Subject: Driverless straddle carriers for our container terminals

Our terminals' automation team needs a driverless, diesel-electric straddle carrier to run between the quay cranes and the stacks. We plan for 40 a year and aim for €900,000 each.

It must lift one 20 ft or 40 ft box of up to 40 t, or two 20 ft boxes standing end to end in a 40 ft bay, 50 t together. Boxes follow ISO 668, with ISO 1161 corner castings, and are 8 ft 6 in or 9 ft 6 in high. It has to carry one box over another. For service, the spreader should come down to 1.3 m above ground. Boxes don't stand perfectly, so the spreader must shift 300 mm to either side and turn 5 degrees each way.

With 50 t we want 25 km/h on the level and 8 m/min of hoisting; empty, 18 m/min. The generator set is to be 285 kW, which our workshops and spares cover.

The lanes allow 5.6 m of width, and the cranes' cross-ties 11.5 m of height. Leave 400 mm beside a box when driving straight over a row. The outside turning radius may be 10.5 m. Our paving takes 20 t per wheel, standing, and the empty carrier may weigh 60 t. The yard falls by up to 2%, and the air is salty.

Nobody rides on it, but fitters climb it, so access must follow ISO 14122. If power fails at 25 km/h with a full load, it must stop within 15 m and hold the load. People on the ground must be able to stop it.

It will navigate by the transponders in our paving, which read up to 350 mm above the surface.

The designer's answer:

**1. What the loads ask**

I design for a 52 t carrier with 50 t of boxes: 102 t. The spreader and hoist beams, estimated at 10.5 t, bring the hoisted load to 60.5 t, or 594 kN. Cornering counts as 0.2 g sideways. With the centre of gravity at 6 m, the carrier would tip at 2.27/6 = 0.38 g. At 30 km/h an 18 m curve does it, so before the first drive the safety controller must cap speed by steering angle and, as the wheels steer faster than the carrier slows, steering angle by speed, to hold the 0.2 g.

**2. Six wheels under two side frames**

At the brief's limit, 110 t on four wheels is 27.5 t each, which the paving can't take. Six carry 18.3 t on average. Each wheel hangs on a one-sided support that reaches over the tyre from inside, so the wheel comes off outward. Its 200 mm post turns and slides in two bronze bushes 1,041 mm apart. A 33 kN side force at the ground puts 33 × 3.04/1.04 = 96 kN on the lower bush, or 3.7 MPa. A rubber block round the post springs the wheel.

All wheels steer by cylinder. Turning a standing, laden tyre takes about 0.6 × 167 kN × 0.17 m = 17 kNm. At full lock the end cylinders give 147 kN × 0.127 m = 18.7 kNm. That margin is thin, and a wheel at 20 t needs 20 kNm.

**3. Two wheels drive, six brake**

Rolling at 2% takes 20 kN, and a 2% climb another 20. Two geared motors of 2,200 Nm through 9:1 give about 48 kN at the tyres, so driving more wheels would only add cost. The middle pair drives, because it steers only 25 degrees and a cardan shaft can follow. Its gearbox is rated 45 kNm against a 37 kNm peak.

Brakes on the driven pair alone give 50 kNm/0.775 m = 65 kN, and 38 m to stop. Spring-applied brakes on all six give 210 kNm, 271 kN and 9 m, plus about 2 m while they close.

**4. A portal with its machinery on top**

Beside the box row, the lane leaves 1,181 mm for each side. A 1,160 mm engine hood there would leave no way past it, so engine, fuel and inverters stand on a deck between the cross beams. The height limit has no room for another tier, so lifting stops at 6,300 mm. This carries a 9 ft 6 in box about 500 mm above another.

Cornering puts 50 kN on average at each leg's foot. Over 8.9 m that is 445 kNm at the top corner:

- leg, 600 × 300 × 12.5: 128 MPa
- cross beam, 600 × 300 × 16: 102 MPa
- ten M24 bolts of class 10.9: up to 209 kN on the outermost, against about 240 kN of preload. The outer legs take more, so their corners and bolts must be recalculated.

**5. One winch, four ropes, two falls each**

Four winches would need four motors and brakes, and control to keep them level. One reducer with a drum on each side keeps all four ropes in step. Each rope runs in two falls at 594/8 = 74 kN, against 430 kN breaking load. Single falls would need 31 mm rope and larger drums, and 2.8 times the drum torque.

At 491 mm drum diameter and 112:1, the motor needs about 700 Nm and has 850. Its 2,400 Nm brake holds 3.7 times the load. At the top of travel the two ropes fill 20 of the 22 grooves; at the bottom each keeps three turns.

**6. Guided hoist beams that also shift and slew**

A spreader hanging free would sway, and no driver is there to catch it. Two hoist beams therefore slide on the legs by acetal shoes. The guides run on below the side frames, so the spreader reaches 1,180 mm.

A carriage rolls along each beam. Together they shift the spreader 350 mm; opposed by 300 mm each, they turn it atan(600/5,730) = 6 degrees. This saves a slewing ring and its height. Each shift cylinder pulls 62 kN, against about 6 kN on a 2% fall plus roller friction. The rear links hang on a rocking equaliser, which keeps all four loaded.

**7. Telescopic beams side by side**

From 20 to 40 ft each end travels 3,067 mm. In line, each beam would have only 2,815 mm of frame and would slide out, so they lie side by side, each 5,600 mm long. With 40 t, each carries 196 kN on a 3.29 m overhang. That gives 646 kNm and 127 MPa in the 300 × 600 box. Sliding an empty beam takes about 12 kN at full reach; the cylinder pushes 25.

Four more locks sit in two boxes at the centre, which drop 150 mm for twin lifts. Every lock is blocked by a sprung pin until its corner has landed.

**8. Power, cables and hoses**

The generator feeds a 700 V DC link with three inverters; braking energy goes to two resistors. Cables run down the rear legs in clamps. A folding arm carries two hoses and a control cable to the spreader, because a free loop could catch a box. The transponder reader hangs 270 mm above ground. Bumpers and three stop buttons remove torque and set the brakes; the scanners report over Ethernet, so that the controls can brake earlier. Stopping takes about 12 m, so a bumper acts too late at speed. Before release, the lanes must be fenced, with gates that stop the carriers, and people on the ground need radio stops. The model that follows still lacks all of these, and the speed and steering caps too.

**Making 40 a year**

- Frames: S355 plate, laser-cut and welded, with stock hollow sections for legs and beams. Castings would need large patterns for few pieces. Plate asks for flat outlines and room for fillets.
- Posts, stub axles, pins and locks: 42CrMo4, turned or ground.
- Shoes and pads: acetal, shimmed or planed to fit.
- Covers: folded sheet, painted.
- Bought: generator set, motors, reducers, brakes, cylinders, bearings, tyres, sheaves, ropes and all electronics but the two lamp boards.

**Assembly and service**

1. Weld and paint the side frames, with each post's bush seats aligned on a mandrel.
2. Push the wheel units up into their bushes; fit levers and cylinders.
3. Bolt the legs onto each frame, align the guides, ream and dowel; then stand the frames at track width.
4. Lower the spreader, hung from its hoist beams, between the guides; slide in and shim the shoes, and bolt on the upper stops.
5. Equip the top frame on the floor, lift it on, shim the leg heads and tighten.
6. Reeve the ropes, level the beams by turnbuckles, fit the cable arm, fill, and test with overload.

Wheels, rollers and shoes come off without cutting a weld.

**Check against the brief**

- 40 t single, 50 t twin: to be tested with overload. The nominal stresses above stay below yield, but weld fatigue has yet to be worked out.
- ISO boxes, one over one: met, 6,300 mm under the spreader for two boxes of 2,896.
- Lowest spreader: met, 1,180 mm for 1,300.
- Shift and turn: met one at a time, 350 mm for 300 and 6 degrees for 5. At 5 degrees of turn, about 100 mm of shift is left. The buyer must say whether one box may need both; the carriages would then need 1,100 mm of travel, not 700, on longer tracks, and the portal more width, as the box would strike the guides.
- 25 km/h laden: met, 30 km/h on the level. A 2% climb slows it to about 19.
- Hoisting: met, 9 m/min laden for 8, and 20 empty for 18.
- 285 kW: met. Full travel, full hoisting and auxiliaries together would need more, so control must slow one of them.
- Width and height: met, 5.04 m of 5.6 with the wheels straight, and 10.38 m of 11.5.
- Beside a box: met, 531 mm driving straight, for 400.
- Turning radius: met, about 8.7 m of 10.5.
- Mass: 52 t is the design figure. A tally of the pieces comes nearer 56 t, close under the 60 allowed, so it is to be weighed and the sums redone for 106 t laden.
- Wheel load: 17.7 t on average at 56 t. A 300 mm load shift adds about 1.3 t and a 2% cross-fall 0.9: 19.9 t, just met with an even load. Twin boxes of 30 and 20 t add another 2 t at the heavy end: missed. Uneven pairs must be lighter, or the paving take 22 t, and the control must hold the shift to 300 mm at 50 t; each wheel to be weighed.
- Stopping and holding the load: about 12 m calculated down a 2% fall, and a hoist brake of 3.7 times the load; to be tested. Full braking takes 211 kN off the rear pair's 334, so it would lock: the distance, 15 m at most, must first be recalculated.
- Stopping from the ground: met at a crawl, by a button on each side and the bumpers; not met at speed without the fences and radio stops.
- ISO 14122: rail 1,130 mm above the walkway, toe board 105 mm; to be assessed.
- Transponders: met, 270 mm of 350.
- Salt air: painted, chromed and sealed; life to be tested.
- Price: not costed; €900,000 needs quotes to confirm it. One winch, two driven wheels, stock sections and shared left and right pieces serve it.

Weak spots still open:

- steering torque on dry paving, which needs larger end cylinders and levers to match
- the tapped beacon holes in the rear leg caps, which need plugs.

These could lose the steering or drop the load. The model that follows still has them, and they must go before release:

- the steering lever's hook, estimated at 250 MPa under full cylinder force: thicker plates, sized for fatigue
- fatigue at the drum journal's weld: journal and end flange must be one forging
- high tooth contact stress in the compact hoist reducer, between load and brake: a larger one, rated for the full duty, must replace it.

design.py (build123d, millimetres) builds the pieces and their assembly, and ends with product, the parts list, where each made piece names the folder of its shop programs. Part 1 of 8:

FILE: design.py
"""Driverless diesel-electric shuttle carrier, 50 t. x across, y along (the winch is at the front, -y), z up."""

import functools
import math
from collections import namedtuple

from build123d import *


# Stock plate
T3, T5, T6, T8, T10, T13, T16, T19, T25, T32, T38, T51 = 3.04, 4.76, 6.35, 7.94, 9.53, 12.7, 15.88, 19.05, 25.4, 31.75, 38.1, 50.8
CLEAR = {6: 7, 10: 12, 12: 13, 16: 18, 20: 21, 24: 26}  # bolt holes
CLINCH, EARTH_STUD = {3: 4.2, 6: 8.7, 10: 14}, 6  # holes for self-clinching standoffs, nuts and studs
WELD_PLAY = 0.2  # of a hole round what is welded into it; for a rolled section the hole is dressed to the measured length of stock
CENTRE_HOLE = 5.8
STUD, STUD_L = 20, 28  # M20 x 1.5 on lamps, beacons and sensors
BASE_T, DRAIN, GROMMET, CABLE_WAY = 6, 12, 60, 120  # foot of a bought unit, drain and cable holes
TERMINAL_T, TERMINAL_L = 2.5, 36  # earth terminals

# Chassis
WHEELBASE, TRACK = 7700, 4532
TYRE_R, TYRE_W, RIM_R = 775, 480, 317.5  # 480/95R25 on a 25 inch rim
STEERED = {"front left": -10, "front right": -8, "rear left": 10, "rear right": 8}
END_LOCK, MIDDLE_LOCK = 60, 25
BUMP, REBOUND = 50, 15  # travel of a post on its suspension block; the rated load takes 13 of it

# Side frame
FRAME_IN, FRAME_OUT, FLANGE_OUT, FRAME_LOW, FRAME_TOP = 1810, 2482, 2492, 2130, 3000
WEB_T, FLANGE_T = T13, T19
WEB_H, FLANGE_W, INSIDE_W = FRAME_TOP - FRAME_LOW - 2 * FLANGE_T, FLANGE_OUT - FRAME_IN, FRAME_OUT - FRAME_IN - 2 * WEB_T
FRAME_X, POST_X = (FRAME_IN + FLANGE_OUT) / 2, TRACK / 2 - FRAME_IN
FLANGE_SEAM = 1900  # webs and flanges are butt welded from plates under 4 m
DIAPHRAGMS = {"front": (900, 1480, 2280, 3450), "rear": (730, 1800, 2280, 3450)}
HAND_HOLE = 260  # in the inner web
MOUNT_PITCH, BAR_T = 500, T25  # a mounting bar and its tapped holes
PACK_Y, PACK_PITCH, BRAKE_VALVE_AT = -1250, 500, (2330, -2950)

# Post sleeve and its bushes
SLEEVE_D, SLEEVE_WALL, SLEEVE_LOW, SLEEVE_TOP, RING_D = 406.4, 20, 1970, 3070, 430
SEAT_D, SEAT_L, COLLAR_D, COLLAR_T, BUSH_D, BUSH_L = 280, 140, 310, 16, 230, 145
SEAT_FLOAT = 3  # a seat shifts in its ring until it is in line with the other, and is welded by its collar
POST_D, POST_PLAY, POST_TOP, BUSH_GRIP = 200, 0.4, 3250, 0.09
WIPER_D, WIPER_H, GREASE_D = 215, 10, 206  # in each bush's flange
NIPPLE_D, NIPPLE_DEPTH, GREASE_WAY, FACE_FEED = 8, 9, 7, 4  # tapped M8 x 1
FACE_GROOVE_D, FACE_GROOVE_R, FACE_GROOVE_DEPTH = 262, 4, 1.5  # grease groove in the thrust face
BUSH_FLANGE, FACE_WAY_L = COLLAR_T + WIPER_H, (COLLAR_D - FACE_GROOVE_D) / 2 + FACE_FEED
THRUST_Z, LEVER_HUB_Z = SLEEVE_LOW - T19 - COLLAR_T - BUSH_FLANGE, SLEEVE_TOP + T19 + COLLAR_T + BUSH_FLANGE + REBOUND
LEVER_HUB_D, LEVER_CAP, POST_PCD = 250, 40, 140
POST_BOLTS, POST_DOWELS, DOWEL_D = (45, 135, 225, 315), (15, 75, 105, 165, 195, 255, 285, 345), 25
SENSOR_Z, SENSOR_TURN, SENSOR_BOLTS = POST_TOP + LEVER_CAP + BUMP + 35, 45, [(240, -20), (240, 20)]

# Cylinders, their pins and lugs
Ram = namedtuple("Ram", "bore rod tube stroke closed")
STEER_RAM, SHIFT_RAM, TELESCOPE_RAM = Ram(125, 70, 145, 525, 1762), Ram(80, 45, 95, 700, 960), Ram(90, 70, 105, 3066.5, 3420)
RAM_NECK, RAM_BASE, RAM_PISTON, RAM_GLAND, EYE_BODY = 70, 18, 50, 46, 38
PIN_D, PIN_PLAY, EYE_W, LUG_GAP, LUG_REACH, LUG_R = 40, 0.3, 45, 46, 90, 60
PIN_GRIP = LUG_GAP + 2 * T19
CLIP_Z, PIN_SHIM_T = 88, 3.5  # room for two plates at their thickest and a gap that is welded 1 wide; shims take up what is left
CLIP_T, CLIP_GROOVE, CLIP_SLOT = 1.75, 37.5, 1.85  # DIN 471 40 x 1.75
LEVER, STEER_Z, ANCHOR_W, ANCHOR_WALL, ANCHOR_OVER = 300, 3225, 160, 12.5, 75
STEER_MID, LEVER_THROAT = 2020, 30  # pin to pin with the wheel straight; radius inside the lever's hook
MIDDLE_PIN, MIDDLE_STEER_Z = (-350, 220), 1800
STOP_TUBE_D, STOP_TUBES = 90, (133, 97)  # behind and before a middle cylinder's piston; they end its wheel's lock short of the cardan shaft
MIDDLE_RAM = STEER_RAM._replace(stroke=STEER_RAM.stroke - sum(STOP_TUBES), closed=STEER_RAM.closed + STOP_TUBES[0])
BEHIND_LUG = -LUG_REACH - ANCHOR_W / 2
UPPER_ANCHOR_AT, LOWER_ANCHOR_AT = (-LEVER, WHEELBASE / 2 - STEER_MID + BEHIND_LUG), (MIDDLE_PIN[0], MIDDLE_PIN[1] + STEER_MID - BEHIND_LUG)

# Wheel supports, from the wheel's centre, x outward
CROWN_LOW, CROWN_TOP, ARM_BACK, ARM_FACE, ARM_W = 810, 960, -500, -290, 360
BACK_R, BELLY_R, CHEEK_Y = 205, 60, 152
FORK_T, FORK_WEB_Y, BOX_CHEEK = T25, 45, T32
POST_GROOVE = 23  # 45 degree weld groove round a post, in the outer face of both crown plates
BOSS_D, BOSS_BORE, BOSS_FACE, BOSS_L = 324, 224, -280, 230
AXLE_PCD, AXLE_BOLTS, AXLE_DOWELS, AXLE_KEEPER_W = 276, 12, (45, 135, 225, 315), 36  # the bolts' friction holds 1.5 times the brake's torque, and the dowels back it
BRAKE_DOWEL_PLAY = 0.5  # the brake goes on as delivered, and would meet the dowels well before the bolts
BOX_BACK, BOX_FACE, BOX_NOSE, BOX_W, BOX_LOW = -510, -280, 200, 660, 200
BOX_HALF, CROWN_GAP = BOX_W / 2 - BOX_CHEEK, (CROWN_LOW + FORK_T, CROWN_TOP - FORK_T)
CASE_BOLTS = [(x, s * y) for x in (-465, -325) for y in (228, 284) for s in (-1, 1)]
GUARD_W, GUARD_FLAT, GUARD_R, GUARD_TURN, GUARD_TAIL = 440, 100, 735, 55, 110
FLAP_T, FLAP_LOW, FLAP_LAP, FLAP_BOLTS = 10, -505, 30, (-160, 0, 160)

# Idler hub, from the wheel's middle plane
Bearing = namedtuple("Bearing", "bore outside width")
INNER_BEARING, OUTER_BEARING, BEARING_AT = Bearing(170, 260, 57), Bearing(120, 215, 61.5), 110  # 32034 X and 32224
SEAL_BORE, SEAL_AT, HUB_D, HUB_IN, HUB_FACE, HUB_PILOT = 200, -133, 330, -135, 120, 236
HUB_BORE, CUP_GRIP, AXLE_THREAD = 194, 0.09, (110, 2)
AXLE_FLANGE, AXLE_FILLET, BRAKE_BACK, BRAKE_PCD, BRAKE_PINS = 30, 10, 15, 300, range(15, 360, 30)
IDLER_DISC_T, DRIVE_DISC_T, WHEEL_BOLTS, IDLER_PCD, DRIVE_PCD, DRIVE_PILOT = 36, 16, 10, 286, 500, 430

# Travel drive: upright gear motor, cardan shaft, bevel and planetary wheel gearbox
MOTOR_AT, MOTOR_PCD, MOTOR_SHAFT, MOTOR_PILOT, MOTOR_FLANGE, MOTOR_L = (-200, -520), 500, 65, 450, 18, 900  # IEC 60072 flange FF500
SHAFT_GRIP, KEY_W, KEY_TOP = 0.02, 18, 36.5  # DIN 6885 keys 18 x 11
YOKE_L, YOKE_FLANGE, YOKE_D, YOKE_PCD, COMPANION_L = 90, 12, 152, 130, 94  # ISO 12667 flange T150
END_WASHER_D, SHAFT_SHORT, SHAFT_TAP = 80, 1, 42  # a centre bolt draws each companion flange against its shaft's shoulder; DIN 332 DR M20
INPUT_X, CARDAN_LOW, CARDAN_TOP, TRAVEL_RATIO = -395, 1165, 2800, 9
CARDAN_SLOT, CROWN_SLOT = (-275, -312), (-325, -160)

# End boxes and buffers, from the post, y away from the middle
BUFFER_W, BUFFER_Y, BUFFER_LOW, BUFFER_TOP, BUFFER_BEND = 480, 1100, 600, 2930, 18
END_LOW, END_SHELVES, END_HALF = 1990, (1990, 2380, 2910), BUFFER_W / 2 - T8 - T10
BUFFER_BOLTS = [(900, z) for z in (2120, 2500, 2820)]
LAMP_Y, BEACON_Y, CABLE_WAY_Y, SCANNER_Y, SCANNER_SHELVES = 960, 400, 760, 1130, (1480, 1800)
BUMPER_Z, BUMPER_BOLTS = 835, [(x, z) for x in (-120, 120) for z in (-160, 160)]
END_RIBS = ((220, 2400), (620, 2716))
END_ROOT, EYE_Y, EYE_WEB = 150, BUFFER_Y - 80, 220  # the lifting eye's web spans between the side plates, under the top shelf

# Legs and feet
LEG_Y, LEG_W, LEG_D, LEG_TOP, LEG_WALL = 2865, 600, 300, 9200, 12.5
LEG_X = FRAME_IN + LEG_W / 2
FOOT_H, FOOT_BASE, FOOT_NECK, FOOT_OUT = 695, 1200, 460, 2425
FOOT_LEAN = math.degrees(math.atan((FRAME_OUT - FOOT_OUT) / FOOT_H))
ARCH_INSET, ARCH_LEAN, FOOT_T, ARCH_T = 45, 30, T19, T32
ARCH_TOE = ARCH_T / 2 * math.tan(math.radians(ARCH_LEAN))
FOOT_FLANGE_T = T51  # its holes are blind, so that the welds under it run through unbroken
LEG_JOINT = FRAME_TOP + FOOT_H + FOOT_FLANGE_T
LEG_LOW = LEG_JOINT + T25
LEG_SEAM = 8100  # the head with its cable holes is plate, welded onto a hollow section
LEG_HOLE_Z = 8330
FOOT_BOLTS = [(x, y) for x in (-200, -90, 20, 130, 240) for y in (-195, 195)]
FOOT_DOWELS = [(-35, y) for y in (-195, 195)]  # reamed together once the two lengths of the guide are in line
HEAD_LOW, HEAD_W, HEAD_T, CAP_T, HEAD_BOLTS = 8560, 520, T32, T25, [(y, z) for y in (-210, 210) for z in range(90, 571, 120)]
HEAD_RIBS, HEAD_RIB_L, SENSOR_ARM_Z, SENSOR_ARM_AT = (150, 510), 160, 8490, (190, 110)
RAIL_W, RAIL_H, RAIL_LOW = 120, 60, 1430
CLAMP_REACH, CLAMP_Z, CLAMP_HOLES = 50, range(4300, 8000, 900), [(220, 40), (160, 28), (30, 14), (-20, 12), (-70, 14), (-120, 10), (95, 8)]

# Top frame
HEAD_SHIM, HEAD_HOLE, HEAVY_WASHER = T6, 36, 8  # shims and wide holes take up 6 each way between the top frame and a leg
CROSS_LOW, CROSS_HALF = 8600, FRAME_IN - 2 * HEAD_T - HEAD_SHIM
LONG_X, LONG_W, LONG_H = 700, 200, 400
JOISTS, JOIST_W, JOIST_H, DECK_HALF, DECK_END = range(-2500, 2501, 1000), 100, 150, 2406, 2550
EDGE_W, WALK_IN, STRINGER_W = 60, 1780, 60
BEARER_H, BEARER_LAP, FLOOR_END, FLOOR_OUT = 40, 300, LEG_Y - LEG_D / 2, CROSS_HALF - 10  # the floors run on to the cross beams
WALK_Z = CROSS_LOW - JOIST_H + BEARER_H  # the walkway lies 1130 under its rail; the deck's edge and the end joists are its toe boards, to ISO 14122-3
CATWALK_X, CATWALK_L, CATWALK_LIP, STEP_AT, STEP_SIZE = (320, 820), 2400, 80, (1190, 2350), (250, 400, 330)  # the way to the hood's doors
FUEL_DROP, PLUS_DROP, MINUS_DROP, HOSE_DROPS = (-130, 1620), (-470, -1030), (-430, -220), [(70, 1620), (150, 1620)]  # grommets in the deck
ENGINE_WAY, ENGINE_WAY_AT, CABINET_WAY, CABINET_WAYS_AT = (300, 120), (-300, 250), (700, 160), [(400, y) for y in (-1080, -80, 920)]
TUBE_D, TUBE_WALL, HOOP_R, HOOP_W, HOOP_H, HOOP_PITCH, TALL_W, TALL_H = 33.7, 4, 100, 1200, 1160, 1270, 560, 1470
SIGN_L, SIGN_H, MAST_AT, RADIO_Z = 2400, 600, (-2200, 2400), 1650
KNEE_BAR_Z, GATE_AT, GATE_L, GATE_BARS = 660, (1755, 1640), 700, (520, 1100)
REAR_HOOP_W, REAR_HOOP_PITCH, HOOP_FOOT_D, STANCHION_Y = 1060, 1150, 70, 2470
ENCODER_DROP, BUTTON_DROP, PUMP_DROP, WINCH_DROPS = (1680, -2640), (1450, 2650), (60, 2400), [(-270, -1990), (-270, -2100), (0, -1380)]  # grommets in the deck
STEP, RUNG_D, RUNG_HOLE, LADDER_W, LADDER_Y, LADDER_LOW, LADDER_RUNGS = 300, 25.4, 25.5, 440, 1150, 230, 10
LADDER_X, STILE_W, RUNG_L, NICHE_W = 2475, 50, LADDER_W + 30, 750  # each side ladder stands in a niche of its side frame
TOE_ROOM, TOP_RUNG_GAP = 200, 70  # behind a rung, to ISO 14122-4
RUNG_SUNK = 3  # a rung ends inside its stile, for a plug weld; the stiles are set to the width of the flanges' notches
NICHE_X, NICHE_HALF, STAY_RUN, STAY_RISE = LADDER_X - RUNG_D / 2 - TOE_ROOM, NICHE_W / 2 + WEB_T, 340, 700
CLIMB_X, CLIMB_LEAN, CLIMB_RUNGS = 2070, 5, 18
CLIMB_Y = JOISTS[-1] - JOIST_W / 2 - 35 - (CROSS_LOW - FRAME_TOP) * math.tan(math.radians(CLIMB_LEAN))  # the long ladder leans on the last joist

# Hoods and boxes on the deck
HOOD_X, HOOD_W, HOOD_H, HOOD_FRONT, HOOD_L, HOOD_SECTIONS, HOOD_FOOT = 1830, 1160, 1340, -2400, 1300, 3, 50
HOOD_BOLTS = [(DECK_HALF + EDGE_W / 2 - HOOD_X, y) for y in (200, 1100)]
HOOD_FIXINGS = [(s * x, HOOD_L * k + y) for k in range(HOOD_SECTIONS) for x, y in HOOD_BOLTS for s in (-1, 1)]
ENGINE_Y, ENGINE_BARS, MOUNT_H, RADIATOR_Y, EXHAUST = -600, JOISTS[1:4:2], 60, 1150, (330, 1050)
TAIL_D, TAIL_BORE, TAIL_PCD, TAIL_L = 127, 121, 190, 395
SILENCER_END, BELLOWS_Y, BELLOWS_L, CUFF_L = -1400, -1420, 355, 50  # from the middle of the generator set
CORE_HALF, CORE_TOP, BAFFLE_Y, NOZZLES = 520, 1240, RADIATOR_Y + 200, [(x, z) for x in (-455, 455) for z in (1150, 260)]  # radiator
CABINET_X, CABINET_D, CABINET_Y, CABINET_L, CABINET_H, DOOR_PITCH = -1750, 600, -920, 2900, 1215, 950
CABINET_END = CABINET_Y + CABINET_L / 2 + 20  # of its floor
DOOR_BOLTS, DOORWAY = [(y, z) for y in (-430, 0, 430) for z in (-535, 0, 535) if y or z], (810, 1020, 20)
HOOD_DOOR_BOLTS, DOOR_SEAL, DOOR_GAP, HANDLE_Y = [(y, z) for y, z in DOOR_BOLTS if y and z], 3, 2, 370
DOOR_STUD, SILL_STUDS, ENGINE_STUD = (300, -300), [(250, 300 + k * DOOR_PITCH) for k in (-1, 0, 1)] + [(150, -1150)], (0, 450)  # earth studs
FANS, FAN_HOLE, FAN_BOLTS = [(530, z) for z in (260, 630, 1000)], 292, [(x, y) for x in (-153, 153) for y in (-153, 153)]
OUTLETS, OUTLET_HOLE, OUTLET_BOLTS = [(y, 1115) for y in (-960, -80)], (780, 110, 10), [(-405, 0), (405, 0)]  # over the inverters
INVERTERS, CONTROLLERS = [(y, 650) for y in (-1150, -750, -200, 200)], [(950, z) for z in (330, 630, 930)]
INVERTER_BOLTS, CONTROLLER_BOLTS = [(0, -380), (0, 380)], [(-230, 0), (230, 0)]
TANK_AT, TANK_W, TANK_L, TANK_H = (FUEL_DROP[0], 700), 840, 1400, 830
TANK_BOLTS = [(x, y) for x in (-340, 340) for y in (-730, 730)]
BATTERIES, BATTERY_BOLTS = (-700, -300), [(-280, 0), (280, 0)]
FUSE_BOX_AT, FUSE_BOX_H, FUSE_BOX_BOLTS = (-440, -760), 150, [(0, -150), (0, 150)]
DECK_PACK_Y = 2000
RESISTOR_X, RESISTOR_Y, RESISTOR_Z, RESISTOR_W, RESISTOR_D, RESISTOR_H = 570, -3440, 8790, 790, 520, 660
RESISTOR_BOLTS, BOX_ENTRY_Y, LID_BOLTS, LID_LIP = [(-330, 0), (330, 0)], 205, (-170, 170), 45
RESISTOR_FLOOR_W, HATCH_Z, HATCH_BOLTS = RESISTOR_W + 16, (340, 655), [(0, 358), (-370, 635), (370, 635)]
LID_PLAY = 0.6  # beside each lip of a folded lid or door; its bolts spring the lip in
LIP_OUT = T3 + LID_PLAY

# Node box under each side frame
NODE_X, NODE_Y, NODE_Z, NODE_W, NODE_D, NODE_H = 2300, 2780, 1560, 690, 300, 420
BOARD_W, BOARD_H, BOARD_T, STANDOFF = 120, 80, 1.6, 14 - T3
BOARD_HOLES = [(x, y) for x in (-54, 54) for y in (-34, 34)]
SUPPLY_PLUG_X, LAMP_PLUG_X, PLUG_PITCH = -36, 22, 5.08
GLAND_X, GLANDS_Y, GASKET_T, GASKET_GAP = -97, (-50, 0, 50, -100), 6, 4
STOP_BUTTON, NODE_FRONT = (0, 70), NODE_D / 2 + 2 * T3 + GASKET_GAP
WINDOW_W, WINDOW_H, WINDOW_Z, WINDOW_LAP = 540, 250, 255, 15
ANTENNA_Y, ANTENNA_PITCH, ANTENNA_Z, BRACE_SLANT = -1420, 400, 350, 45

# Hoist
SEAT_Z, SEAT_LOWEST, SEAT_HIGHEST = 4900, 1180, 6300  # underside of the spreader
BEAM_Z, BEAM_W, BEAM_HALF, TRACK_L = SEAT_Z + 900, 200, 1684, 2120
SHOE_W, SHOE_H, SHOE_T, SHOE_Z, SHOE_BOLTS, SHOE_PLAY, SHIM_T = 240, 120, 80, (170, -390), [(-80, 0), (80, 0)], 1, T3
SHOE_PLATE_T, SHOE_CHAMFER, SHOE_POCKET, INSERT_SUNK = T25, 10, SHOE_W + 0.4, 2  # a shoe lies between two keepers; its bolts only draw it onto the shim
SHOE_KEEPER_T, SHOE_KEEPER_X = T25, (8, 86)
SHOE_BACK = BEAM_HALF + SHOE_PLATE_T + SHIM_T
SHOE_FLOOR = FRAME_IN - RAIL_H - SHOE_PLAY - SHOE_BACK
STOP_W, STOP_H, STOP_Y = 50, 100, 92
OVERRUN, TOP_STOP_H, TOP_STOP_PITCH, STOP_PAD, SHOE_LEAD = 100, 180, 110, 70, 4
SHOE_PLATE_TOP = SHOE_Z[0] + SHOE_H / 2 + 20  # the steel meets the upper stop, and the shoe stays clear of it
LIMIT_X, LIMIT_Z = BEAM_HALF + 36 - LEG_X, BEAM_Z + SEAT_HIGHEST - SEAT_Z + SHOE_PLATE_TOP + 15  # final limit switch
TOP_STOP_Z = BEAM_Z + SEAT_HIGHEST + OVERRUN - SEAT_Z + SHOE_PLATE_TOP + TOP_STOP_H / 2
LOW_STOP_Z = BEAM_Z + SEAT_LOWEST - SEAT_Z + SHOE_Z[1] - (SHOE_H + STOP_H) / 2
ROPE_D, SHEAVE_R, SHEAVE_YAW, SHEAVE_Z, SHEAVE_X = 22, 260, 40, 396, {"front": 1300, "rear": 1130}
SOCKET_L, SHEAVE_GAP, BIG_PIN, CAP_BOLTS = 600, 61, 60, [(-16, 0), (16, 0)]
BIG_GRIP = SHEAVE_GAP + 2 * T19 + 1
FALL_X, FALL_Y = SHEAVE_R * math.cos(math.radians(SHEAVE_YAW)), SHEAVE_R * math.sin(math.radians(SHEAVE_YAW))
DRUM_D, DRUM_WALL, DRUM_IN, DRUM_L, DRUM_FLANGE, STUB_D = 457, 20, 720, 660, 580, 100
DRUM_SPIGOT, DRUM_PLAY, DRUM_PCD, DRUM_VENTS, COUPLING_T = 340, 0.1, 520, [(-199, 0), (199, 0)], 20
OUTPUT_D, OUTPUT_GRIP, OUTPUT_KEY, COUPLING_HUB, BARREL_D, BARREL_PCD, BARRELS = 180, 0.06, (45, 100), (-38, 152), 30, 280, 16  # DIN 6885 keys 45 x 25
GROOVE_FLOOR, GROOVE_DEPTH, GROOVES, TURNS, ROPE_PITCH = 6, 7, 22, 8, 24
DRUM_R, GROOVED_L = (DRUM_D + ROPE_D) / 2 + GROOVE_FLOOR, GROOVES * ROPE_PITCH
GROOVED_END = SHEAVE_X["front"] - FALL_X + (TURNS + 0.5) * ROPE_PITCH  # the front rope winds in from this end, the rear rope out from the other
ROPE_CLAMPS, CLAMP_BOLT, CLAMP_TOP = 4, 18, 275
ROPE_LEAN = 45  # keeps the front falls clear of the cross beam
DRUM_Y, DRUM_Z, HOIST_RATIO = DRUM_R - LEG_Y - FALL_Y - ROPE_LEAN, 9505, 112
BED_TOP, REDUCER_BACK, REDUCER_BOLTS = LEG_TOP + T25, 480, [(x, y) for x in (-290, 290) for y in (-280, 280, 380)]
REDUCER_HALF, PLANETARY_D, PLANETARY_END, CARRIER_D, CARRIER_X = 240, 470, 520, 400, (300, 480)
BRAKE_BOLT_PCD = 400
PEDESTAL_X, PEDESTAL_H, PILLOW_BOLTS = 1560, 160, (-150, 150)
DRUM_HOOD_IN, DRUM_HOOD_L, DRUM_HOOD_R = 620, 840, 300
DRUM_HOOD_BOLTS = [(y, LEG_TOP - DRUM_Z + 40) for y in (-120, -160)]
KEEPER_Z, KEEPER_HOLES = 155, [(x, 0) for x in (-135, -45, 45, 135)]
DEFLECTOR = (SHEAVE_X["rear"] - FALL_X, LEG_Y - FALL_Y - SHEAVE_R - 10, DRUM_Z - DRUM_R - SHEAVE_R)
CHEEK_HALF, CHEEK_LAP, DEFLECTOR_W = 300, 200, SHEAVE_GAP + 2 * T19  # a deflector's cheeks house its sheave, and lap onto both flanges of the cross beam
COVER_BOLTS = [(s * (SHEAVE_GAP + T19) / 2, y) for s in (-1, 1) for y in (-240, 240)]
DUCT_X, DUCT_W, DUCT_H, DUCT_FRONT, DUCT_POSTS, DUCT_BOLTS = 946, 200, 100, -2565, (-1750, 1350), [(-50, -45), (50, -45)]  # the rear ropes cross the deck in closed ducts
DUCT_Z, DUCT_L = DRUM_Z - DRUM_R, DEFLECTOR[1] - CHEEK_HALF - T10 - 3 - DUCT_FRONT
ARM_X, ARM_Y, ARM_L, ARM_H, ARM_FORK = 1160, JOISTS[-1], 3250, 90, 340  # folding cable arm
ARM_TOP = CROSS_LOW - JOIST_H - LUG_REACH

# Carriages, from the hoist beam's centre
SHIFT, SHIFT_BASE, SHIFT_Z = 350, -405, 260
SHIFT_EYE = SHIFT_BASE + SHIFT_RAM.closed + SHIFT
CARRIAGE_W, CARRIAGE_T, TRACK_T, ROLLER_D, ROLLER_PCD, ROLLER_PILOT, ROLLER_COVER = 350, T32, T32, 180, 104, 50, 10
ROLLER_X = {"front": 560, "rear": 670}  # the rear covers lie clear of the equaliser
ROLLER_Z, TRACK_LOW = (ROLLER_D - BEAM_W) / 2, -BEAM_W / 2 - TRACK_T
COUNTER_D, COUNTER_X, COUNTER_PLAY, COUNTER_STUD = 90, 625, 0.5, (30, 1.5)  # counter-rollers hold the front carriage down when the load rolls
COUNTER_Z = TRACK_LOW - COUNTER_PLAY - COUNTER_D / 2
HANGER_GAP, EQUALISER_SWING = {"front": 10, "rear": 16}, 1.2  # under the track; degrees until the equaliser's hangers meet the rear carriage
TIE_W, TIE_T, TIE_GAP, TIE_LAND = 100, T25, 6, 12  # a tie under the track closes the rear carriage below each pair of rollers
EQUALISER_W, TRUNNION_D, TRUNNION_Z, BRIDGES_X = 440, 90, 30, (-250, 40, 330)
PIVOT_RING, PIVOT_BUSH, PIVOT_BOSS, PIVOT_L, PIVOT_GRIP = 105, 125, 170, 44, 0.07
TRUNNION_END = CARRIAGE_W / 2 + CARRIAGE_T + PIVOT_L + 1
SIDE_BUFFER_L, SIDE_BUFFER_AT, SWAY_BUFFER_L, SWAY_GAP, SWAY_X, SWAY_Z = 100, (60, -20), 200, 15, 220, 865
LINK_X, LINK_TOP, LINK_L, LINK_EYE, LINK_SEAT = 520, -220, 290, 90, 89.95  # GE 60 spherical plain bearings

# Spreader, from the middle of the container's roof
LOCK_X, LOCK_40, LOCK_20 = 2259 / 2, 11985 / 2, 5852 / 2  # ISO 668 lock centres
TWIN_LOCK = LOCK_40 - 2 * LOCK_20
BOOM_X, BOOM_W, BOOM_H, BOOM_LOW, BOOM_L = 179, 300, 600, 100, 5600
BOOM_FLANGE, BOOM_WEB, BOOM_LIP = T25, T10, 8
PAD_T, PAD_L, PADS_Y, PAD_BOLTS = 20, 200, (480, 2700), [(0, -55), (0, 55)]
TUNNEL_HALF, TUNNEL_LOW, TUNNEL_TOP = BOOM_X + BOOM_W / 2 + PAD_T + 1, BOOM_LOW - PAD_T, BOOM_LOW + BOOM_H + PAD_T + 1
TUNNEL_OUT, TUNNEL_Z = TUNNEL_HALF + T16, BOOM_LOW + BOOM_H / 2
END_W, END_H, END_T, END_HALF_SPAN, END_BUFFER_Z = 174, 270, T19, 1219, 180
TUNNEL_END = LOCK_20 - END_W / 2 - END_T - 5
COLLARS_Y, COLLAR_Z, OUTRIGGER_Z = (2140, 2480), (25, 790), (50, 750)
FLANGE_SET_IN = 1  # from the webs' outer faces, clear of the torch's radius in a collar's window; the weld fills it
HANG_Z = BEAM_Z - SEAT_Z + LINK_TOP - LINK_L
TELESCOPE_X = 730
BLOCK_W, BLOCK_H, LOCK_D, LOCK_TANG, CASTING_WALL = 140, 130, 50, 24, 28.5  # ISO 1161 corner casting
HEAD_L, HEAD_WIDTH, HEAD_H, TANG_D, TANG_L, LOCK_THREAD = 104, 56, 60, 38, 35, (42, 3)
LOCK_PLAY = 10  # under the casting's top wall when the spreader has landed, so that the head turns free
LOCK_NECK = CASTING_WALL + LOCK_PLAY
LOCK_FLOAT, LOCK_END_FLOAT = 5, 1.5  # a lock swings on a ball seat about its tang, and finds a casting that is 5 off in any direction
LOCK_BORE, LOCK_GRIP, LOCK_BALL_R, LOCK_BALL_Z, LOCK_SEAT_D = 80, 0.07, 155, END_H + TANG_L / 2, 90
SPIGOT_D, SPIGOT_L, SPIGOT_Z, SPIGOT_LEAD, SPIGOT_COLLAR, CENTRING_Z = 60, HEAD_L + 4, (LOCK_END_FLOAT - LOCK_NECK, -1.5), 2, 1, (30, 80)
CAM_Z, CAM_T, CAM_R, CAM_FLATS = BLOCK_H + 18, T8, 58.5, 43
LOCK_NUT_Z, LOCK_NUT_H, LOCK_TOP = CAM_Z + CAM_T, 38, END_H + TANG_L
FEELER_AT, FEELER_FOOT, FEELER_STEM, FEELER_POCKET, FEELER_SEAT = (-46, 60), 36, 25, 90, 20  # landing pin and its bores
BLOCKER_D, BLOCKER_H, BLOCKER_BORE, SPRING_D, SPRING_WIRE, SPRING_FREE = 46, 28, 22, 32, 3, 90
ACTUATOR_BOLTS, RISER_X = [(x, y) for x in (-52, 52) for y in (-62, 62)], 1000
SWITCH_X, SWITCH_L = 55, 30  # landing switch over the corner casting
TWIN_HALF, TWIN_LIFT, TWIN_PIN, TWIN_SOCKET, TWIN_LOW, TWIN_BOLTS = 375, 150, (290, 190), 76, 100, [(0, -65), (0, 65)]
TWIN_STROKE = TWIN_LIFT + 10  # the load pins seat in their slots before the piston reaches the gland
ROOF_WAY, ROOF_WAY_Y = (120, 70), 190  # hose ways in the twin boxes' roofs
VALVE_AT, VALVE_BOLTS, VALVE_SECTIONS = (-1300, TUNNEL_Z), [(-215, 0), (215, 0)], range(-162, 163, 36)
REEL_X, REEL_Y, HOSE_Z = 610, -VALVE_AT[0], 200
CONTAINER = (2438, 12192, 2591)

# Materials and finishes
S355, S235, CRMO, BRONZE, ACETAL = "structural steel S355", "mild steel S235", "alloy steel 42CrMo4", "phosphor bronze", "acetal (POM)"
WEAR_STEEL = "wear steel 450 HB"
WHITE, GREY, DARK, YELLOW, BLUE, BLACK = "#e4e5e8 paint", "#b4b7bf paint", "#2c2f36 paint", "#efc800 paint", "#6fb1d8 paint", "#17181a paint"
ZINC, BRIGHT = "zinc steel", "steel"

CUT = Mode.SUBTRACT
PIECES = {}


def piece(entry, note=""):
    """Enters the piece in the parts list under its function's name."""

    def enter(make):
        make = functools.cache(make)
        make.title = " ".join(w.capitalize() if w[1:2].isdigit() else w for w in make.__name__[5:].capitalize().split("_")) + note
        PIECES[make.title] = entry if "bought" in entry else {"folder": make.__name__[5:], **entry}
        return make

    return enter


def made(finish, material=S355):
    return piece({"material": material, "finish": finish})


def bought(name, kg=None, finish=BRIGHT, material="steel", **more):
    return piece({"bought": name, **({"grams": round(kg * 1000, 1), "finish": finish, "material": material} if kg else {}), **more})


def locked(name):
    """A bolt or nut of class 10.9 or 10, zinc flake coated, that goes in with locking compound."""
    return piece({"bought": name}, ", thread lock")


def thread(d, pitch, start, end, male=False):
    return {"male": male, "d": d, "pitch": pitch, "from": list(start), "to": list(end)}


def sin(angle):
    return math.sin(math.radians(angle))


def cos(angle):
    return math.cos(math.radians(angle))


def circle_of(pcd, angles, first=0):
    """Points on a pitch circle: so many evenly spaced, or at the listed angles."""
    angles = [first + 360 * k / angles for k in range(angles)] if isinstance(angles, int) else angles
    return [(pcd / 2 * cos(a), pcd / 2 * sin(a)) for a in angles]


def outline(*corners, mode=Mode.ADD):
    """Sketch feature: a closed outline through corners (x, y) or (x, y, radius)."""
    points, runs = [Vector(c[0], c[1]) for c in corners], []
    for k, corner in enumerate(corners):
        here = points[k]
        back, on = (points[k - 1] - here).normalized(), (points[(k + 1) % len(points)] - here).normalized()
        radius, half = corner[2] if len(corner) > 2 else 0, back.get_angle(on) / 2
        reach = radius * cos(half) / sin(half)
        runs.append([here + back * reach, here + (back + on).normalized() * (radius / sin(half) - radius), here + on * reach] if radius else [here])
    edges = []
    for before, run in zip(runs[-1:] + runs, runs):
        if (run[0] - before[-1]).length > 1e-5:
            edges.append(Edge.make_line(before[-1], run[0]))
        if len(run) > 1:
            edges.append(Edge.make_three_point_arc(*run))
    add(Face(Wire(edges)), mode=mode)


def folded(thickness, radius, *points):
    """Sketch feature: the section of a folded sheet. The points run along one face; the metal lies to their left."""
    line = [Vector(*p) for p in points]
    lefts = [Vector(0, 0, 1).cross(b - a).normalized() for a, b in zip(line, line[1:])]
    near, far = [], []
    for point, a, b in zip(line, lefts[:1] + lefts, lefts + lefts[-1:]):
        other, turn = point + (a + b) * (thickness / (1 + a.dot(b))), a.cross(b).Z
        near.append((point.X, point.Y, (abs(turn) > 1e-9) * (radius + thickness * (turn > 0))))
        far.append((other.X, other.Y, (abs(turn) > 1e-9) * (radius + thickness * (turn < 0))))
    outline(*near, *far[::-1])


def panel(xs, ys, radius=0, mode=Mode.ADD):
    """Sketch feature: a rectangle between two x and two y."""
    outline((xs[0], ys[0], radius), (xs[1], ys[0], radius), (xs[1], ys[1], radius), (xs[0], ys[1], radius), mode=mode)


def holes(d, *points):
    with Locations(*(points or [(0, 0)])):
        Circle(d / 2, mode=CUT)


def slots(length, width, *points, turn=0):
    with Locations(*points):
        SlotOverall(length, width, rotation=turn, mode=CUT)


def hollow_section(w, h, wall):
    RectangleRounded(w, h, 2 * wall)
    RectangleRounded(w - 2 * wall, h - 2 * wall, wall, mode=CUT)


def eye_plate(reach, base, radius, hole):
    """Sketch feature: a lug with its hole at the origin and its welded edge at y = -reach."""
    angle = math.degrees(math.acos(radius / math.hypot(reach, base / 2)) - math.atan2(reach, base / 2))
    x, y = radius * cos(angle), radius * sin(angle)
    corners = [(-x, y), (-base / 2, -reach), (base / 2, -reach), (x, y)]
    add(Face(Wire([*(Edge.make_line(a, b) for a, b in zip(corners, corners[1:])), Edge.make_three_point_arc((x, y), (0, radius), (-x, y))])))
    holes(hole)


def both(half):
    return (-half, half)


def block(xs, ys, zs, mode=Mode.ADD):
    """Solid feature: a block between two x, two y and two z."""
    add(Solid.make_box(*(abs(b - a) for a, b in (xs, ys, zs)), Plane((min(xs), min(ys), min(zs)))), mode=mode)


def boss(d, x, y, z, mode=Mode.ADD):
    """Solid feature: a cylinder along the axis whose coordinate is given as (from, to)."""
    start, end = (Vector(*(v[k] if isinstance(v, tuple) else v for v in (x, y, z))) for k in (0, 1))
    add(Solid.make_cylinder(d / 2, (end - start).length, Plane(start, z_dir=end - start)), mode=mode)


def bore(d, x, y, z):
    boss(d, x, y, z, CUT)


def drill_point(d, x, y, z, way, angle=118):
    """Solid feature: the cone that a drill leaves beyond z, pointing up (1) or down (-1)."""
    add(Solid.make_cone(d / 2, 0, d / 2 * cos(angle / 2) / sin(angle / 2), Plane((x, y, z), z_dir=(0, 0, way))), mode=CUT)


def turned(*corners):
    """Solid feature: the profile (radius, z) revolved about z."""
    with BuildSketch(Plane.XZ) as profile:
        outline(*corners)
    revolve(profile.sketch, Axis.Z)


# ---------------------------------------------------------------- Side frames

MOTOR_BOLTS = circle_of(MOTOR_PCD, 8, 22.5)
ON_STUD = [thread(STUD, 1.5, (0, 0, 0), (0, 0, -STUD_L), male=True)]


def side_web(length):
    with BuildPart() as web:
        with BuildSketch(Plane.YZ):
            panel((0, length), (0, WEB_H))
        extrude(amount=WEB_T)
    return web.part


@made(WHITE)
def make_side_web():
    return side_web(WHEELBASE / 2)


@made(WHITE)
def make_middle_side_web():
    return side_web(LADDER_Y - NICHE_HALF)


@made(WHITE)
def make_rear_side_web():
    return side_web(WHEELBASE / 2 - LADDER_Y - NICHE_HALF)


@made(WHITE)
def make_ladder_niche():
    """Carries the outer web on behind the ladder."""
    half = NICHE_W / 2
    with BuildPart() as niche:
        with BuildSketch():
            folded(WEB_T, 26, (FRAME_OUT, -half), (NICHE_X, -half), (NICHE_X, half), (FRAME_OUT, half))
        extrude(amount=WEB_H)
    return niche.part


@made(WHITE)
def make_inner_side_web():
    with BuildPart() as web:
        add(make_side_web())
        bore(HAND_HOLE, (0, WEB_T), -MOTOR_AT[1], CARDAN_TOP - FRAME_LOW - FLANGE_T)
    return web.part


def anchor_hole(x, y):
    """Sketch feature: the hole for an anchor post."""
    with Locations((x, y)):
        RectangleRounded(ANCHOR_W + WELD_PLAY, ANCHOR_W + WELD_PLAY, 2 * ANCHOR_WALL + WELD_PLAY / 2, mode=CUT)


def ladder_notch(back):
    """Sketch feature: the notch in a middle flange to whose sides the ladder's stiles are welded."""
    panel((back - TRACK / 2, FLANGE_W), [LADDER_Y + y for y in both((RUNG_L + WELD_PLAY) / 2)], 50, CUT)


def end_flange(*anchors):
    length = WHEELBASE / 2 - FLANGE_SEAM
    with BuildPart() as flange:
        with BuildSketch():
            panel((0, FLANGE_W), (0, length))
            holes(SLEEVE_D + WELD_PLAY, (POST_X, length))
            holes(20, (60, LEG_Y - FLANGE_SEAM + 300))  # vent and drain
            for x, y in anchors:
                anchor_hole(POST_X + x, y - FLANGE_SEAM)
        extrude(amount=FLANGE_T)
    return flange.part


@made(WHITE)
def make_end_flange():
    return end_flange()


@made(WHITE)
def make_lower_anchor_flange():
    return end_flange(LOWER_ANCHOR_AT)


@made(WHITE)
def make_belly_flange():
    with BuildPart() as flange:
        with BuildSketch():
            panel((-POST_X, FLANGE_W - POST_X), both(FLANGE_SEAM))
            holes(SLEEVE_D + WELD_PLAY)
            slots(290, 210, CARDAN_SLOT, turn=90)
            ladder_notch(NICHE_X + 10)
        extrude(amount=FLANGE_T)
    return flange.part


@made(WHITE)
def make_motor_flange():
    with BuildPart() as flange:
        with BuildSketch():
            panel((-POST_X, FLANGE_W - POST_X), both(FLANGE_SEAM))
            holes(SLEEVE_D + WELD_PLAY)
            with Locations(MOTOR_AT):
                holes(MOTOR_PILOT + 1)
                holes(16, *MOTOR_BOLTS)
            for y in both(UPPER_ANCHOR_AT[1]):
                anchor_hole(UPPER_ANCHOR_AT[0], y)
            ladder_notch(LADDER_X - RUNG_D / 2 - TOP_RUNG_GAP)
        extrude(amount=FLANGE_T)
    return flange.part


@made(WHITE)
def make_diaphragm():
    with BuildPart() as plate:
        with BuildSketch(Plane.XZ):
            panel((0, INSIDE_W), (0, WEB_H))
            slots(500, 350, (INSIDE_W / 2, WEB_H / 2), turn=90)
        extrude(amount=T10 / 2, both=True)
    return plate.part


@made(WHITE)
def make_frame_end_plate():
    with BuildPart() as plate:
        with BuildSketch(Plane.XZ):
            panel((0, POST_X - WEB_T - SLEEVE_D / 2), (0, WEB_H))
        extrude(amount=T10)
    return plate.part


@made(WHITE)
def make_post_sleeve():
    with BuildPart() as sleeve:
        with BuildSketch():
            Circle(SLEEVE_D / 2)
            holes(SLEEVE_D - 2 * SLEEVE_WALL)
        extrude(amount=SLEEVE_TOP - SLEEVE_LOW)
    return sleeve.part


@made(WHITE)
def make_lower_sleeve_ring():
    with BuildPart() as ring:
        with BuildSketch():
            Circle(RING_D / 2)
            holes(SEAT_D + SEAT_FLOAT)
        extrude(amount=T19)
    return ring.part


@made(WHITE)
def make_upper_sleeve_ring():
    with BuildPart() as ring:
        with BuildSketch():
            Circle(RING_D / 2)
            panel((150, 270), both(45), 12)  # tab for the angle sensor's bracket
            holes(SEAT_D + SEAT_FLOAT)
            holes(10, *SENSOR_BOLTS)
        extrude(amount=T19)
    return ring.part


@made(WHITE)
def make_bush_seat():  # a mandrel holds a sleeve's two seats in line while they are welded
    inner, outer, collar = BUSH_D / 2, SEAT_D / 2, COLLAR_D / 2
    with BuildPart() as seat:
        turned((inner, -SEAT_L + COLLAR_T), (outer - 2, -SEAT_L + COLLAR_T), (outer, -SEAT_L + COLLAR_T + 2), (outer, 0), (collar, 0), (collar, COLLAR_T), (inner + 2, COLLAR_T), (inner, COLLAR_T - 2))
    return seat.part


def post_bush_blank():
    inner, outer, collar, end = POST_D / 2, (BUSH_D + BUSH_GRIP) / 2, COLLAR_D / 2, COLLAR_T - BUSH_L
    seat, grease = (WIPER_D - BUSH_GRIP) / 2, GREASE_D / 2
    with BuildPart() as blank:
        turned((inner, end + 1), (inner + 1, end), (outer - 1, end), (outer, end + 3), (outer, 0), (collar, 0), (collar, BUSH_FLANGE), (seat + 1, BUSH_FLANGE), (seat, BUSH_FLANGE - 1),
               (seat, COLLAR_T), (grease, COLLAR_T), (grease, 3), (inner, 0))
    return blank.part


@made("bronze", BRONZE)
def make_post_bush():  # its flange is the thrust face; one nipple fills the ring of grease behind the wiper, the other the groove in that face
    collar, way_z = COLLAR_D / 2, COLLAR_T / 2
    with BuildPart() as bush:
        add(post_bush_blank())
        bore(GREASE_WAY, (FACE_WAY_L - collar, -collar), 0, way_z)
        bore(GREASE_WAY, (0, collar), 0, way_z)
        for side in (-1, 1):
            bore(NIPPLE_D, (side * (collar - NIPPLE_DEPTH), side * collar), 0, way_z)
        bore(FACE_FEED, -FACE_GROOVE_D / 2, 0, (way_z, BUSH_FLANGE))
        with Locations((0, 0, BUSH_FLANGE + FACE_GROOVE_R - FACE_GROOVE_DEPTH)):
            Torus(FACE_GROOVE_D / 2, FACE_GROOVE_R, mode=CUT)
    return bush.part


@bought("steel-cased double-lip wiper seal 200 x 215 x 10", 0.14, "black rubber", "rubber PU")
def make_post_wiper():  # its lips press 0.2 onto the post
    lip, case = (POST_D - POST_PLAY) / 2 - 0.2, WIPER_D / 2
    with BuildPart() as wiper:
        turned((lip + 2, 0), (case, 0), (case, WIPER_H), (lip, WIPER_H), (lip, WIPER_H - 1), (lip + 2, WIPER_H / 2), (lip, 2))
    return wiper.part


@bought("straight cone grease nipple M8 x 1 to DIN 71412", 0.0044, ZINC, threads=[thread(8, 1, (0, 0, 0), (0, 0, -5.5), male=True)])
def make_grease_nipple():
    with BuildPart() as nipple:
        with BuildSketch():
            RegularPolygon(4.5, 6, major_radius=False)
        extrude(amount=3)
        turned((0, -5.5), (4, -5.5), (4, 3), (3, 3), (2.45, 5.8), (3.25, 7.4), (1.6, 10.5), (0, 10.5))
    return nipple.part


def anchor_post(length, drained=False):
    with BuildPart() as post:
        with BuildSketch():
            hollow_section(ANCHOR_W, ANCHOR_W, ANCHOR_WALL)
        extrude(amount=length)
        if drained:
            bore(DRAIN, both(ANCHOR_W), 0, DRAIN)
    return post.part


@made(WHITE)
def make_upper_anchor_post():  # it runs through the side frame to the far flange
    return anchor_post(STEER_Z + ANCHOR_OVER - FRAME_LOW - FLANGE_T)


@made(WHITE)
def make_lower_anchor_post():  # it runs through the side frame to the far flange
    return anchor_post(FRAME_TOP - FLANGE_T - MIDDLE_STEER_Z + ANCHOR_OVER)


@made(WHITE)
def make_anchor_cap():
    with BuildPart() as cap:
        with BuildSketch():
            RectangleRounded(ANCHOR_W - ANCHOR_WALL, ANCHOR_W - ANCHOR_WALL, 1.5 * ANCHOR_WALL)
        extrude(amount=T8)
    return cap.part


def lug(reach, base=150):
    with BuildPart() as plate:
        with BuildSketch():
            eye_plate(reach, base, LUG_R, PIN_D)
        extrude(amount=T19 / 2, both=True)
    return plate.part


@made(DARK)
def make_cylinder_lug():
    return lug(LUG_REACH)

@made(WHITE)
def make_mounting_bar():
    with BuildPart() as bar:
        with BuildSketch():
            RectangleRounded(MOUNT_PITCH + 110, 110, 10)
            holes(16, *[(x, 0) for x in both(MOUNT_PITCH / 2)])
        extrude(amount=BAR_T)
    return bar.part


def foot_side(height):
    with BuildPart() as side:
        with BuildSketch(Plane.YZ):
            outline((-FOOT_BASE / 2, 0), (FOOT_BASE / 2, 0), (FOOT_NECK / 2, height), (-FOOT_NECK / 2, height))
            holes(40, (0, 160), (0, 280))
        extrude(amount=FOOT_T)
    return side.part


@made(WHITE)
def make_inner_foot_plate():
    return foot_side(FOOT_H)


@made(WHITE)
def make_outer_foot_plate():
    return foot_side((FOOT_H - FOOT_T * sin(FOOT_LEAN)) / cos(FOOT_LEAN))


def arch_blank():
    """The steering cylinder works through the arch."""
    height = (FOOT_H - ARCH_T * sin(ARCH_LEAN)) / cos(ARCH_LEAN)
    low, high = FRAME_OUT - FRAME_IN - 2 * FOOT_T - 0.6, FOOT_OUT - FRAME_IN - 2 * FOOT_T
    with BuildPart() as arch:
        with BuildSketch():
            outline((0, -ARCH_TOE), (44, -ARCH_TOE), (44, 670, 190), (high - 62, 670, 150), (low - 70, -ARCH_TOE), (low, -ARCH_TOE), (high, height), (0, height))
        extrude(amount=ARCH_T / 2, both=True)
    return arch.part


@made(WHITE)
def make_foot_arch():
    with BuildPart() as arch:
        add(arch_blank())
        for side in (-1, 1):  # one bevel stands on the side frame, and the other is the weld's groove
            split(bisect_by=Plane((0, -ARCH_TOE, 0), z_dir=(0, cos(ARCH_LEAN), side * sin(ARCH_LEAN))))
    return arch.part


def leg_flange(thickness):
    with BuildPart() as flange:
        with BuildSketch():
            panel((-LEG_W / 2, FOOT_OUT - LEG_X + 5), both(FOOT_NECK / 2 + 5))
            slots(360, 160, (0, 0))  # cable way
        extrude(amount=thickness)
    return flange.part


@made(WHITE)
def make_foot_flange():
    with BuildPart() as flange:
        add(leg_flange(-FOOT_FLANGE_T))
        for x, y in FOOT_BOLTS:
            bore(24, x, y, (-40, 0))
        for x, y in FOOT_DOWELS:
            bore(DOWEL_D, x, y, (-38, 0))
            drill_point(DOWEL_D - 0.5, x, y, -38, -1)
    return flange.part


@made(WHITE)
def make_leg_flange():
    with BuildPart() as flange:
        add(leg_flange(T25))
        for d, points in ((CLEAR[24], FOOT_BOLTS), (DOWEL_D, FOOT_DOWELS)):
            for x, y in points:
                bore(d, x, y, (0, T25))
    return flange.part


def guide_rail(length):
    with BuildPart() as rail:
        with BuildSketch():
            hollow_section(RAIL_H, RAIL_W, 8)
        extrude(amount=length)
    return rail.part


@made(GREY)
def make_lower_guide():
    return guide_rail(LEG_JOINT - RAIL_LOW)


@made(GREY)
def make_upper_guide():
    return guide_rail(HEAD_LOW - LEG_JOINT)


@made(DARK)
def make_guide_horn():
    """Backs the guide where it runs on below the side frame."""
    with BuildPart() as horn:
        with BuildSketch():
            hollow_section(100, LEG_D, 8)
        extrude(amount=FRAME_LOW - RAIL_LOW)
    return horn.part


@made(DARK)
def make_lower_hoist_stop():  # only the empty spreader's weight comes onto it
    with BuildPart() as stop:
        with BuildSketch():
            panel((-STOP_W, 0), both(STOP_W / 2))
        extrude(amount=STOP_H / 2, both=True)
    return stop.part


STOP_BOLTS = [(y, z) for y in both(STOP_Y) for z in both(TOP_STOP_PITCH / 2)]


@made(WHITE)
def make_hoist_stop():  # bolted across the guide once the hoist beams are in
    with BuildPart() as stop:
        with BuildSketch(Plane.YZ):
            RectangleRounded(2 * STOP_Y + 66, TOP_STOP_H, 10)
            holes(CLEAR[24], *STOP_BOLTS)
        extrude(amount=-T51)
    return stop.part


@made(WHITE)
def make_stop_pad():
    with BuildPart() as pad:
        with BuildSketch():
            panel((-STOP_PAD, 0), both(STOP_W / 2))
        extrude(amount=TOP_STOP_H / 2, both=True)
        for z in both(TOP_STOP_PITCH / 2):
            bore(24, (-STOP_PAD, 42 - STOP_PAD), 0, z)
    return pad.part


@made(WHITE)
def make_limit_switch_bracket():
    with BuildPart() as bracket:
        with BuildSketch(Plane.XZ):
            panel((-30, 220), both(30), 10)
            holes(STUD)
        extrude(amount=-T13)
    return bracket.part


LIMIT_NOSE = LEG_D / 2 + T13 - SHOE_POCKET / 2 - SHOE_KEEPER_T - 5


@bought("inductive safety limit switch, 8 mm range, two channels, 24 V, M20 x 1.5 with locking patch", 0.08, "stainless steel", "stainless steel", threads=[thread(STUD, 1.5, (0, 0, 0), (0, 0, -LIMIT_NOSE), male=True)])
def make_hoist_limit_switch():  # it sees the side of a shoe keeper
    with BuildPart() as switch:
        with BuildSketch():
            RegularPolygon(13.5, 6, major_radius=False)
        extrude(amount=12)
        turned((0, -LIMIT_NOSE), (STUD / 2, -LIMIT_NOSE), (STUD / 2, 0), (8, 0), (8, 30), (0, 30))
    return switch.part


@made(WHITE)
def make_leg_column():
    with BuildPart() as column:
        with BuildSketch():
            hollow_section(LEG_W, LEG_D, LEG_WALL)
        extrude(amount=LEG_SEAM - LEG_LOW)
    return column.part


@made(WHITE)
def make_leg_diaphragm():
    with BuildPart() as plate:
        with BuildSketch():
            Rectangle(LEG_W, LEG_D)
            slots(360, 160, (0, 0))
        extrude(amount=T19)
    return plate.part


@made(WHITE)
def make_leg_head_face():
    with BuildPart() as face:
        with BuildSketch(Plane.XZ):
            panel(both(LEG_W / 2), (LEG_SEAM + T19, LEG_TOP - CAP_T))
            holes(280, (0, LEG_HOLE_Z))
        extrude(amount=T13 / 2, both=True)
    return face.part


@made(WHITE)
def make_leg_head_side():
    with BuildPart() as side:
        with BuildSketch(Plane.YZ):
            panel(both(LEG_D / 2 - T13), (LEG_SEAM + T19, LEG_TOP - CAP_T))
        extrude(amount=T13 / 2, both=True)
    return side.part


@made(WHITE)
def make_leg_cheek():
    with BuildPart() as cheek:
        with BuildSketch(Plane.YZ):
            outline((-FOOT_NECK / 2, 0), (FOOT_NECK / 2, 0), (LEG_D / 2, 180, 500), (LEG_D / 2 - 30, 520), (30 - LEG_D / 2, 520), (-LEG_D / 2, 180, 500))
        extrude(amount=T13)
    return cheek.part


@made(WHITE)
def make_leg_gusset():
    with BuildPart() as gusset:
        with BuildSketch(Plane.YZ):
            outline((0, 0), (80, 0), (80, 20), (15, 360), (0, 360))
        extrude(amount=T13)
    return gusset.part


@made(WHITE)
def make_leg_cap():
    with BuildPart() as cap:
        with BuildSketch():
            panel((-LEG_W / 2, LEG_W / 2 + 12), both(LEG_D / 2 + 12), 20)
            holes(STUD, (90, 0))
        extrude(amount=CAP_T)
    return cap.part


@made(WHITE)
def make_leg_head_plate():
    with BuildPart() as plate:
        with BuildSketch(Plane.YZ):
            panel(both(HEAD_W / 2), (0, LEG_TOP - HEAD_LOW), 30)
            holes(24, *HEAD_BOLTS)
        extrude(amount=HEAD_T)
    return plate.part


@made(WHITE)
def make_head_rib():
    reach = (HEAD_W - LEG_D) / 2 - 10
    with BuildPart() as rib:
        with BuildSketch():
            outline((0, 0), (HEAD_RIB_L, 0), (HEAD_RIB_L, 15), (15, reach), (0, reach))
        extrude(amount=T13 / 2, both=True)
    return rib.part


@made(DARK)
def make_sensor_arm():
    x, y = SENSOR_ARM_AT
    with BuildPart() as arm:
        with BuildSketch():
            outline((-LEG_W / 2, 0), (x + 90, 0), (x + 90, y + 80, 20), (x - 90, y + 80, 20), (-LEG_W / 2, 60, 20))
            holes(CLEAR[STUD], SENSOR_ARM_AT)
        extrude(amount=T10)
    return arm.part


@bought("row of seven rubber-lined cable clamps on a steel weld rail, DIN 3015", 2.4, GREY)
def make_cable_clamp():
    with BuildPart() as clamp:
        with BuildSketch():
            outline((-160, 0), (-160, -90, 15), (265, -90, 15), (265, 0))
            for x, d in CLAMP_HOLES:
                holes(d, (x, -CLAMP_REACH))
        extrude(amount=30)
    return clamp.part


# ---------------------------------------------------------------- End boxes and buffers


@made(WHITE)
def make_end_box_shelf():
    with BuildPart() as shelf:
        with BuildSketch():
            panel(both(END_HALF), (60, EYE_Y - T25 / 2))
            holes(SLEEVE_D + WELD_PLAY)
            holes(CLEAR[STUD], (0, LAMP_Y), (0, BEACON_Y))
            holes(CABLE_WAY, (0, CABLE_WAY_Y))
        extrude(amount=T10)
    return shelf.part


@made(WHITE)
def make_end_box_side():
    with BuildPart() as side:
        with BuildSketch(Plane.YZ):
            panel((END_ROOT, BUFFER_Y - 40), (END_LOW - 10, BUFFER_TOP))
            slots(280, 170, (455, 2227), (455, 2716))
            holes(CLEAR[16], *BUFFER_BOLTS)
        extrude(amount=T10 / 2, both=True)
    return side.part


@made(WHITE)
def make_end_box_web():  # takes a side plate's shear into the post sleeve
    with BuildPart() as web:
        with BuildSketch(Plane.XZ):
            panel((math.sqrt(((SLEEVE_D + WELD_PLAY) / 2) ** 2 - END_ROOT**2), END_HALF), (END_SHELVES[1] + T10, END_SHELVES[2]))
        extrude(amount=T10 / 2, both=True)
    return web.part


def end_rib(length):
    with BuildPart() as rib:
        with BuildSketch(Plane.XZ):
            panel((0, 20), both(10))
        extrude(amount=-length)
    return rib.part


@made(WHITE)
def make_long_rib():
    return end_rib(570)


@made(WHITE)
def make_short_rib():
    return end_rib(170)


@made(WHITE)
def make_lifting_lug():
    side = [(END_HALF, -EYE_WEB, 0), (END_HALF, 8, 0), (110, 8, 20), (110, 70, 10), (40, 70, 15), (40, 160, 38)]
    with BuildPart() as plate:
        with BuildSketch(Plane.XZ):
            outline(*side, *[(-x, z, r) for x, z, r in side[::-1]])
            holes(36, (0, 116))
        extrude(amount=T25 / 2, both=True)
    return plate.part


def buffer():
    half, depth = BUFFER_W / 2, 300
    with BuildPart() as channel:
        with BuildSketch(Plane.XY.offset(BUFFER_LOW)):
            folded(T8, BUFFER_BEND, (half, -depth), (half, 0), (-half, 0), (-half, -depth))
        extrude(amount=BUFFER_TOP - BUFFER_LOW)
        with BuildSketch(Plane.YZ):
            outline((-depth, END_LOW - 10), (-depth, BUFFER_LOW), (-100, BUFFER_LOW))
            with Locations(*[(y - BUFFER_Y, z) for y, z in BUFFER_BOLTS]):
                Circle(CLEAR[16] / 2)
        extrude(amount=half, both=True, mode=CUT)
        with BuildSketch(Plane.XZ):
            for low in (2100, 2400):  # lamps
                panel((-170, 80), (low, low + 200), 30)
            for low in SCANNER_SHELVES:
                panel(both(165), (low - 0.5, low + 200), 4)
            with Locations(*[(x, BUMPER_Z + z) for x, z in BUMPER_BOLTS]):
                Circle(CLEAR[16] / 2)
            with Locations((0, BUMPER_Z)):
                Circle(20)
        extrude(amount=T8, mode=CUT)
    return channel.part


@made(YELLOW)
def make_front_buffer():
    return buffer()


@piece({"folder": "front_buffer", "material": S355, "finish": WHITE})
def make_rear_buffer():
    return buffer()


@made(WHITE)
def make_buffer_shelf():
    half = BUFFER_W / 2 - T8 - 25
    with BuildPart() as shelf:
        with BuildSketch():
            outline((-half, -110), (half, -110), (half, -T8), (155, -T8), (120, 70, 30), (-120, 70, 30), (-155, -T8), (-half, -T8))
            holes(CLEAR[STUD], (0, SCANNER_Y - BUFFER_Y))
        extrude(amount=T10)
    return shelf.part


@bought("outdoor 2D laser scanner, 24 V 20 W, Ethernet, M20 stud", 3.7, "dark grey plastic", "aluminium", threads=ON_STUD)
def make_laser_scanner():
    with BuildPart() as scanner:
        with BuildSketch():
            RectangleRounded(150, 130, 20)
        extrude(amount=70)
        turned((0, 70), (52, 70), (62, 135), (62, 146), (58, 150), (0, 150))
        boss(STUD, 0, 0, (-STUD_L, 0))
    return scanner.part


@bought("sensor box, IP67: Ethernet switch, safety inputs and lamp terminals, 24 V, M20 stud", 1.8, "black plastic", "aluminium", threads=ON_STUD)
def make_sensor_box():
    with BuildPart() as box:
        with BuildSketch():
            RectangleRounded(160, 200, 12)
        extrude(amount=100)
        boss(STUD, 0, 0, (-STUD_L, 0))
    return box.part


def lamp(height):
    with BuildPart() as body:
        boss(136, 0, (-20, 100), height)
        fillet(body.edges().filter_by(GeomType.CIRCLE), 18)
        boss(36, 0, 0, (0, height - 40))
        boss(STUD, 0, 0, (-STUD_L, 0))
    return body.part


@bought("LED head lamp, 24 V 30 W, M20 stud", 1.2, "chrome", "aluminium", threads=ON_STUD)
def make_head_lamp():
    return lamp(110)


@bought("LED warning lamp, red, 24 V 6 W, M20 stud", 1.0, "#a01414 plastic", "PC", threads=ON_STUD)
def make_red_lamp():
    return lamp(200)


def beacon():
    with BuildPart() as body:
        turned((0, -STUD_L), (STUD / 2, -STUD_L), (STUD / 2, 0), (45, 0), (45, 70), (70, 80), (65, 230, 40), (0, 230))
    return body.part


@bought("LED beacon, red, 24 V 10 W, M20 stud", 0.8, "#c8141e plastic", "PC", threads=ON_STUD)
def make_red_beacon():
    return beacon()


@bought("LED beacon, amber, 24 V 10 W, M20 stud", 0.8, "#f08a1e plastic", "PC", threads=ON_STUD)
def make_amber_beacon():
    return beacon()
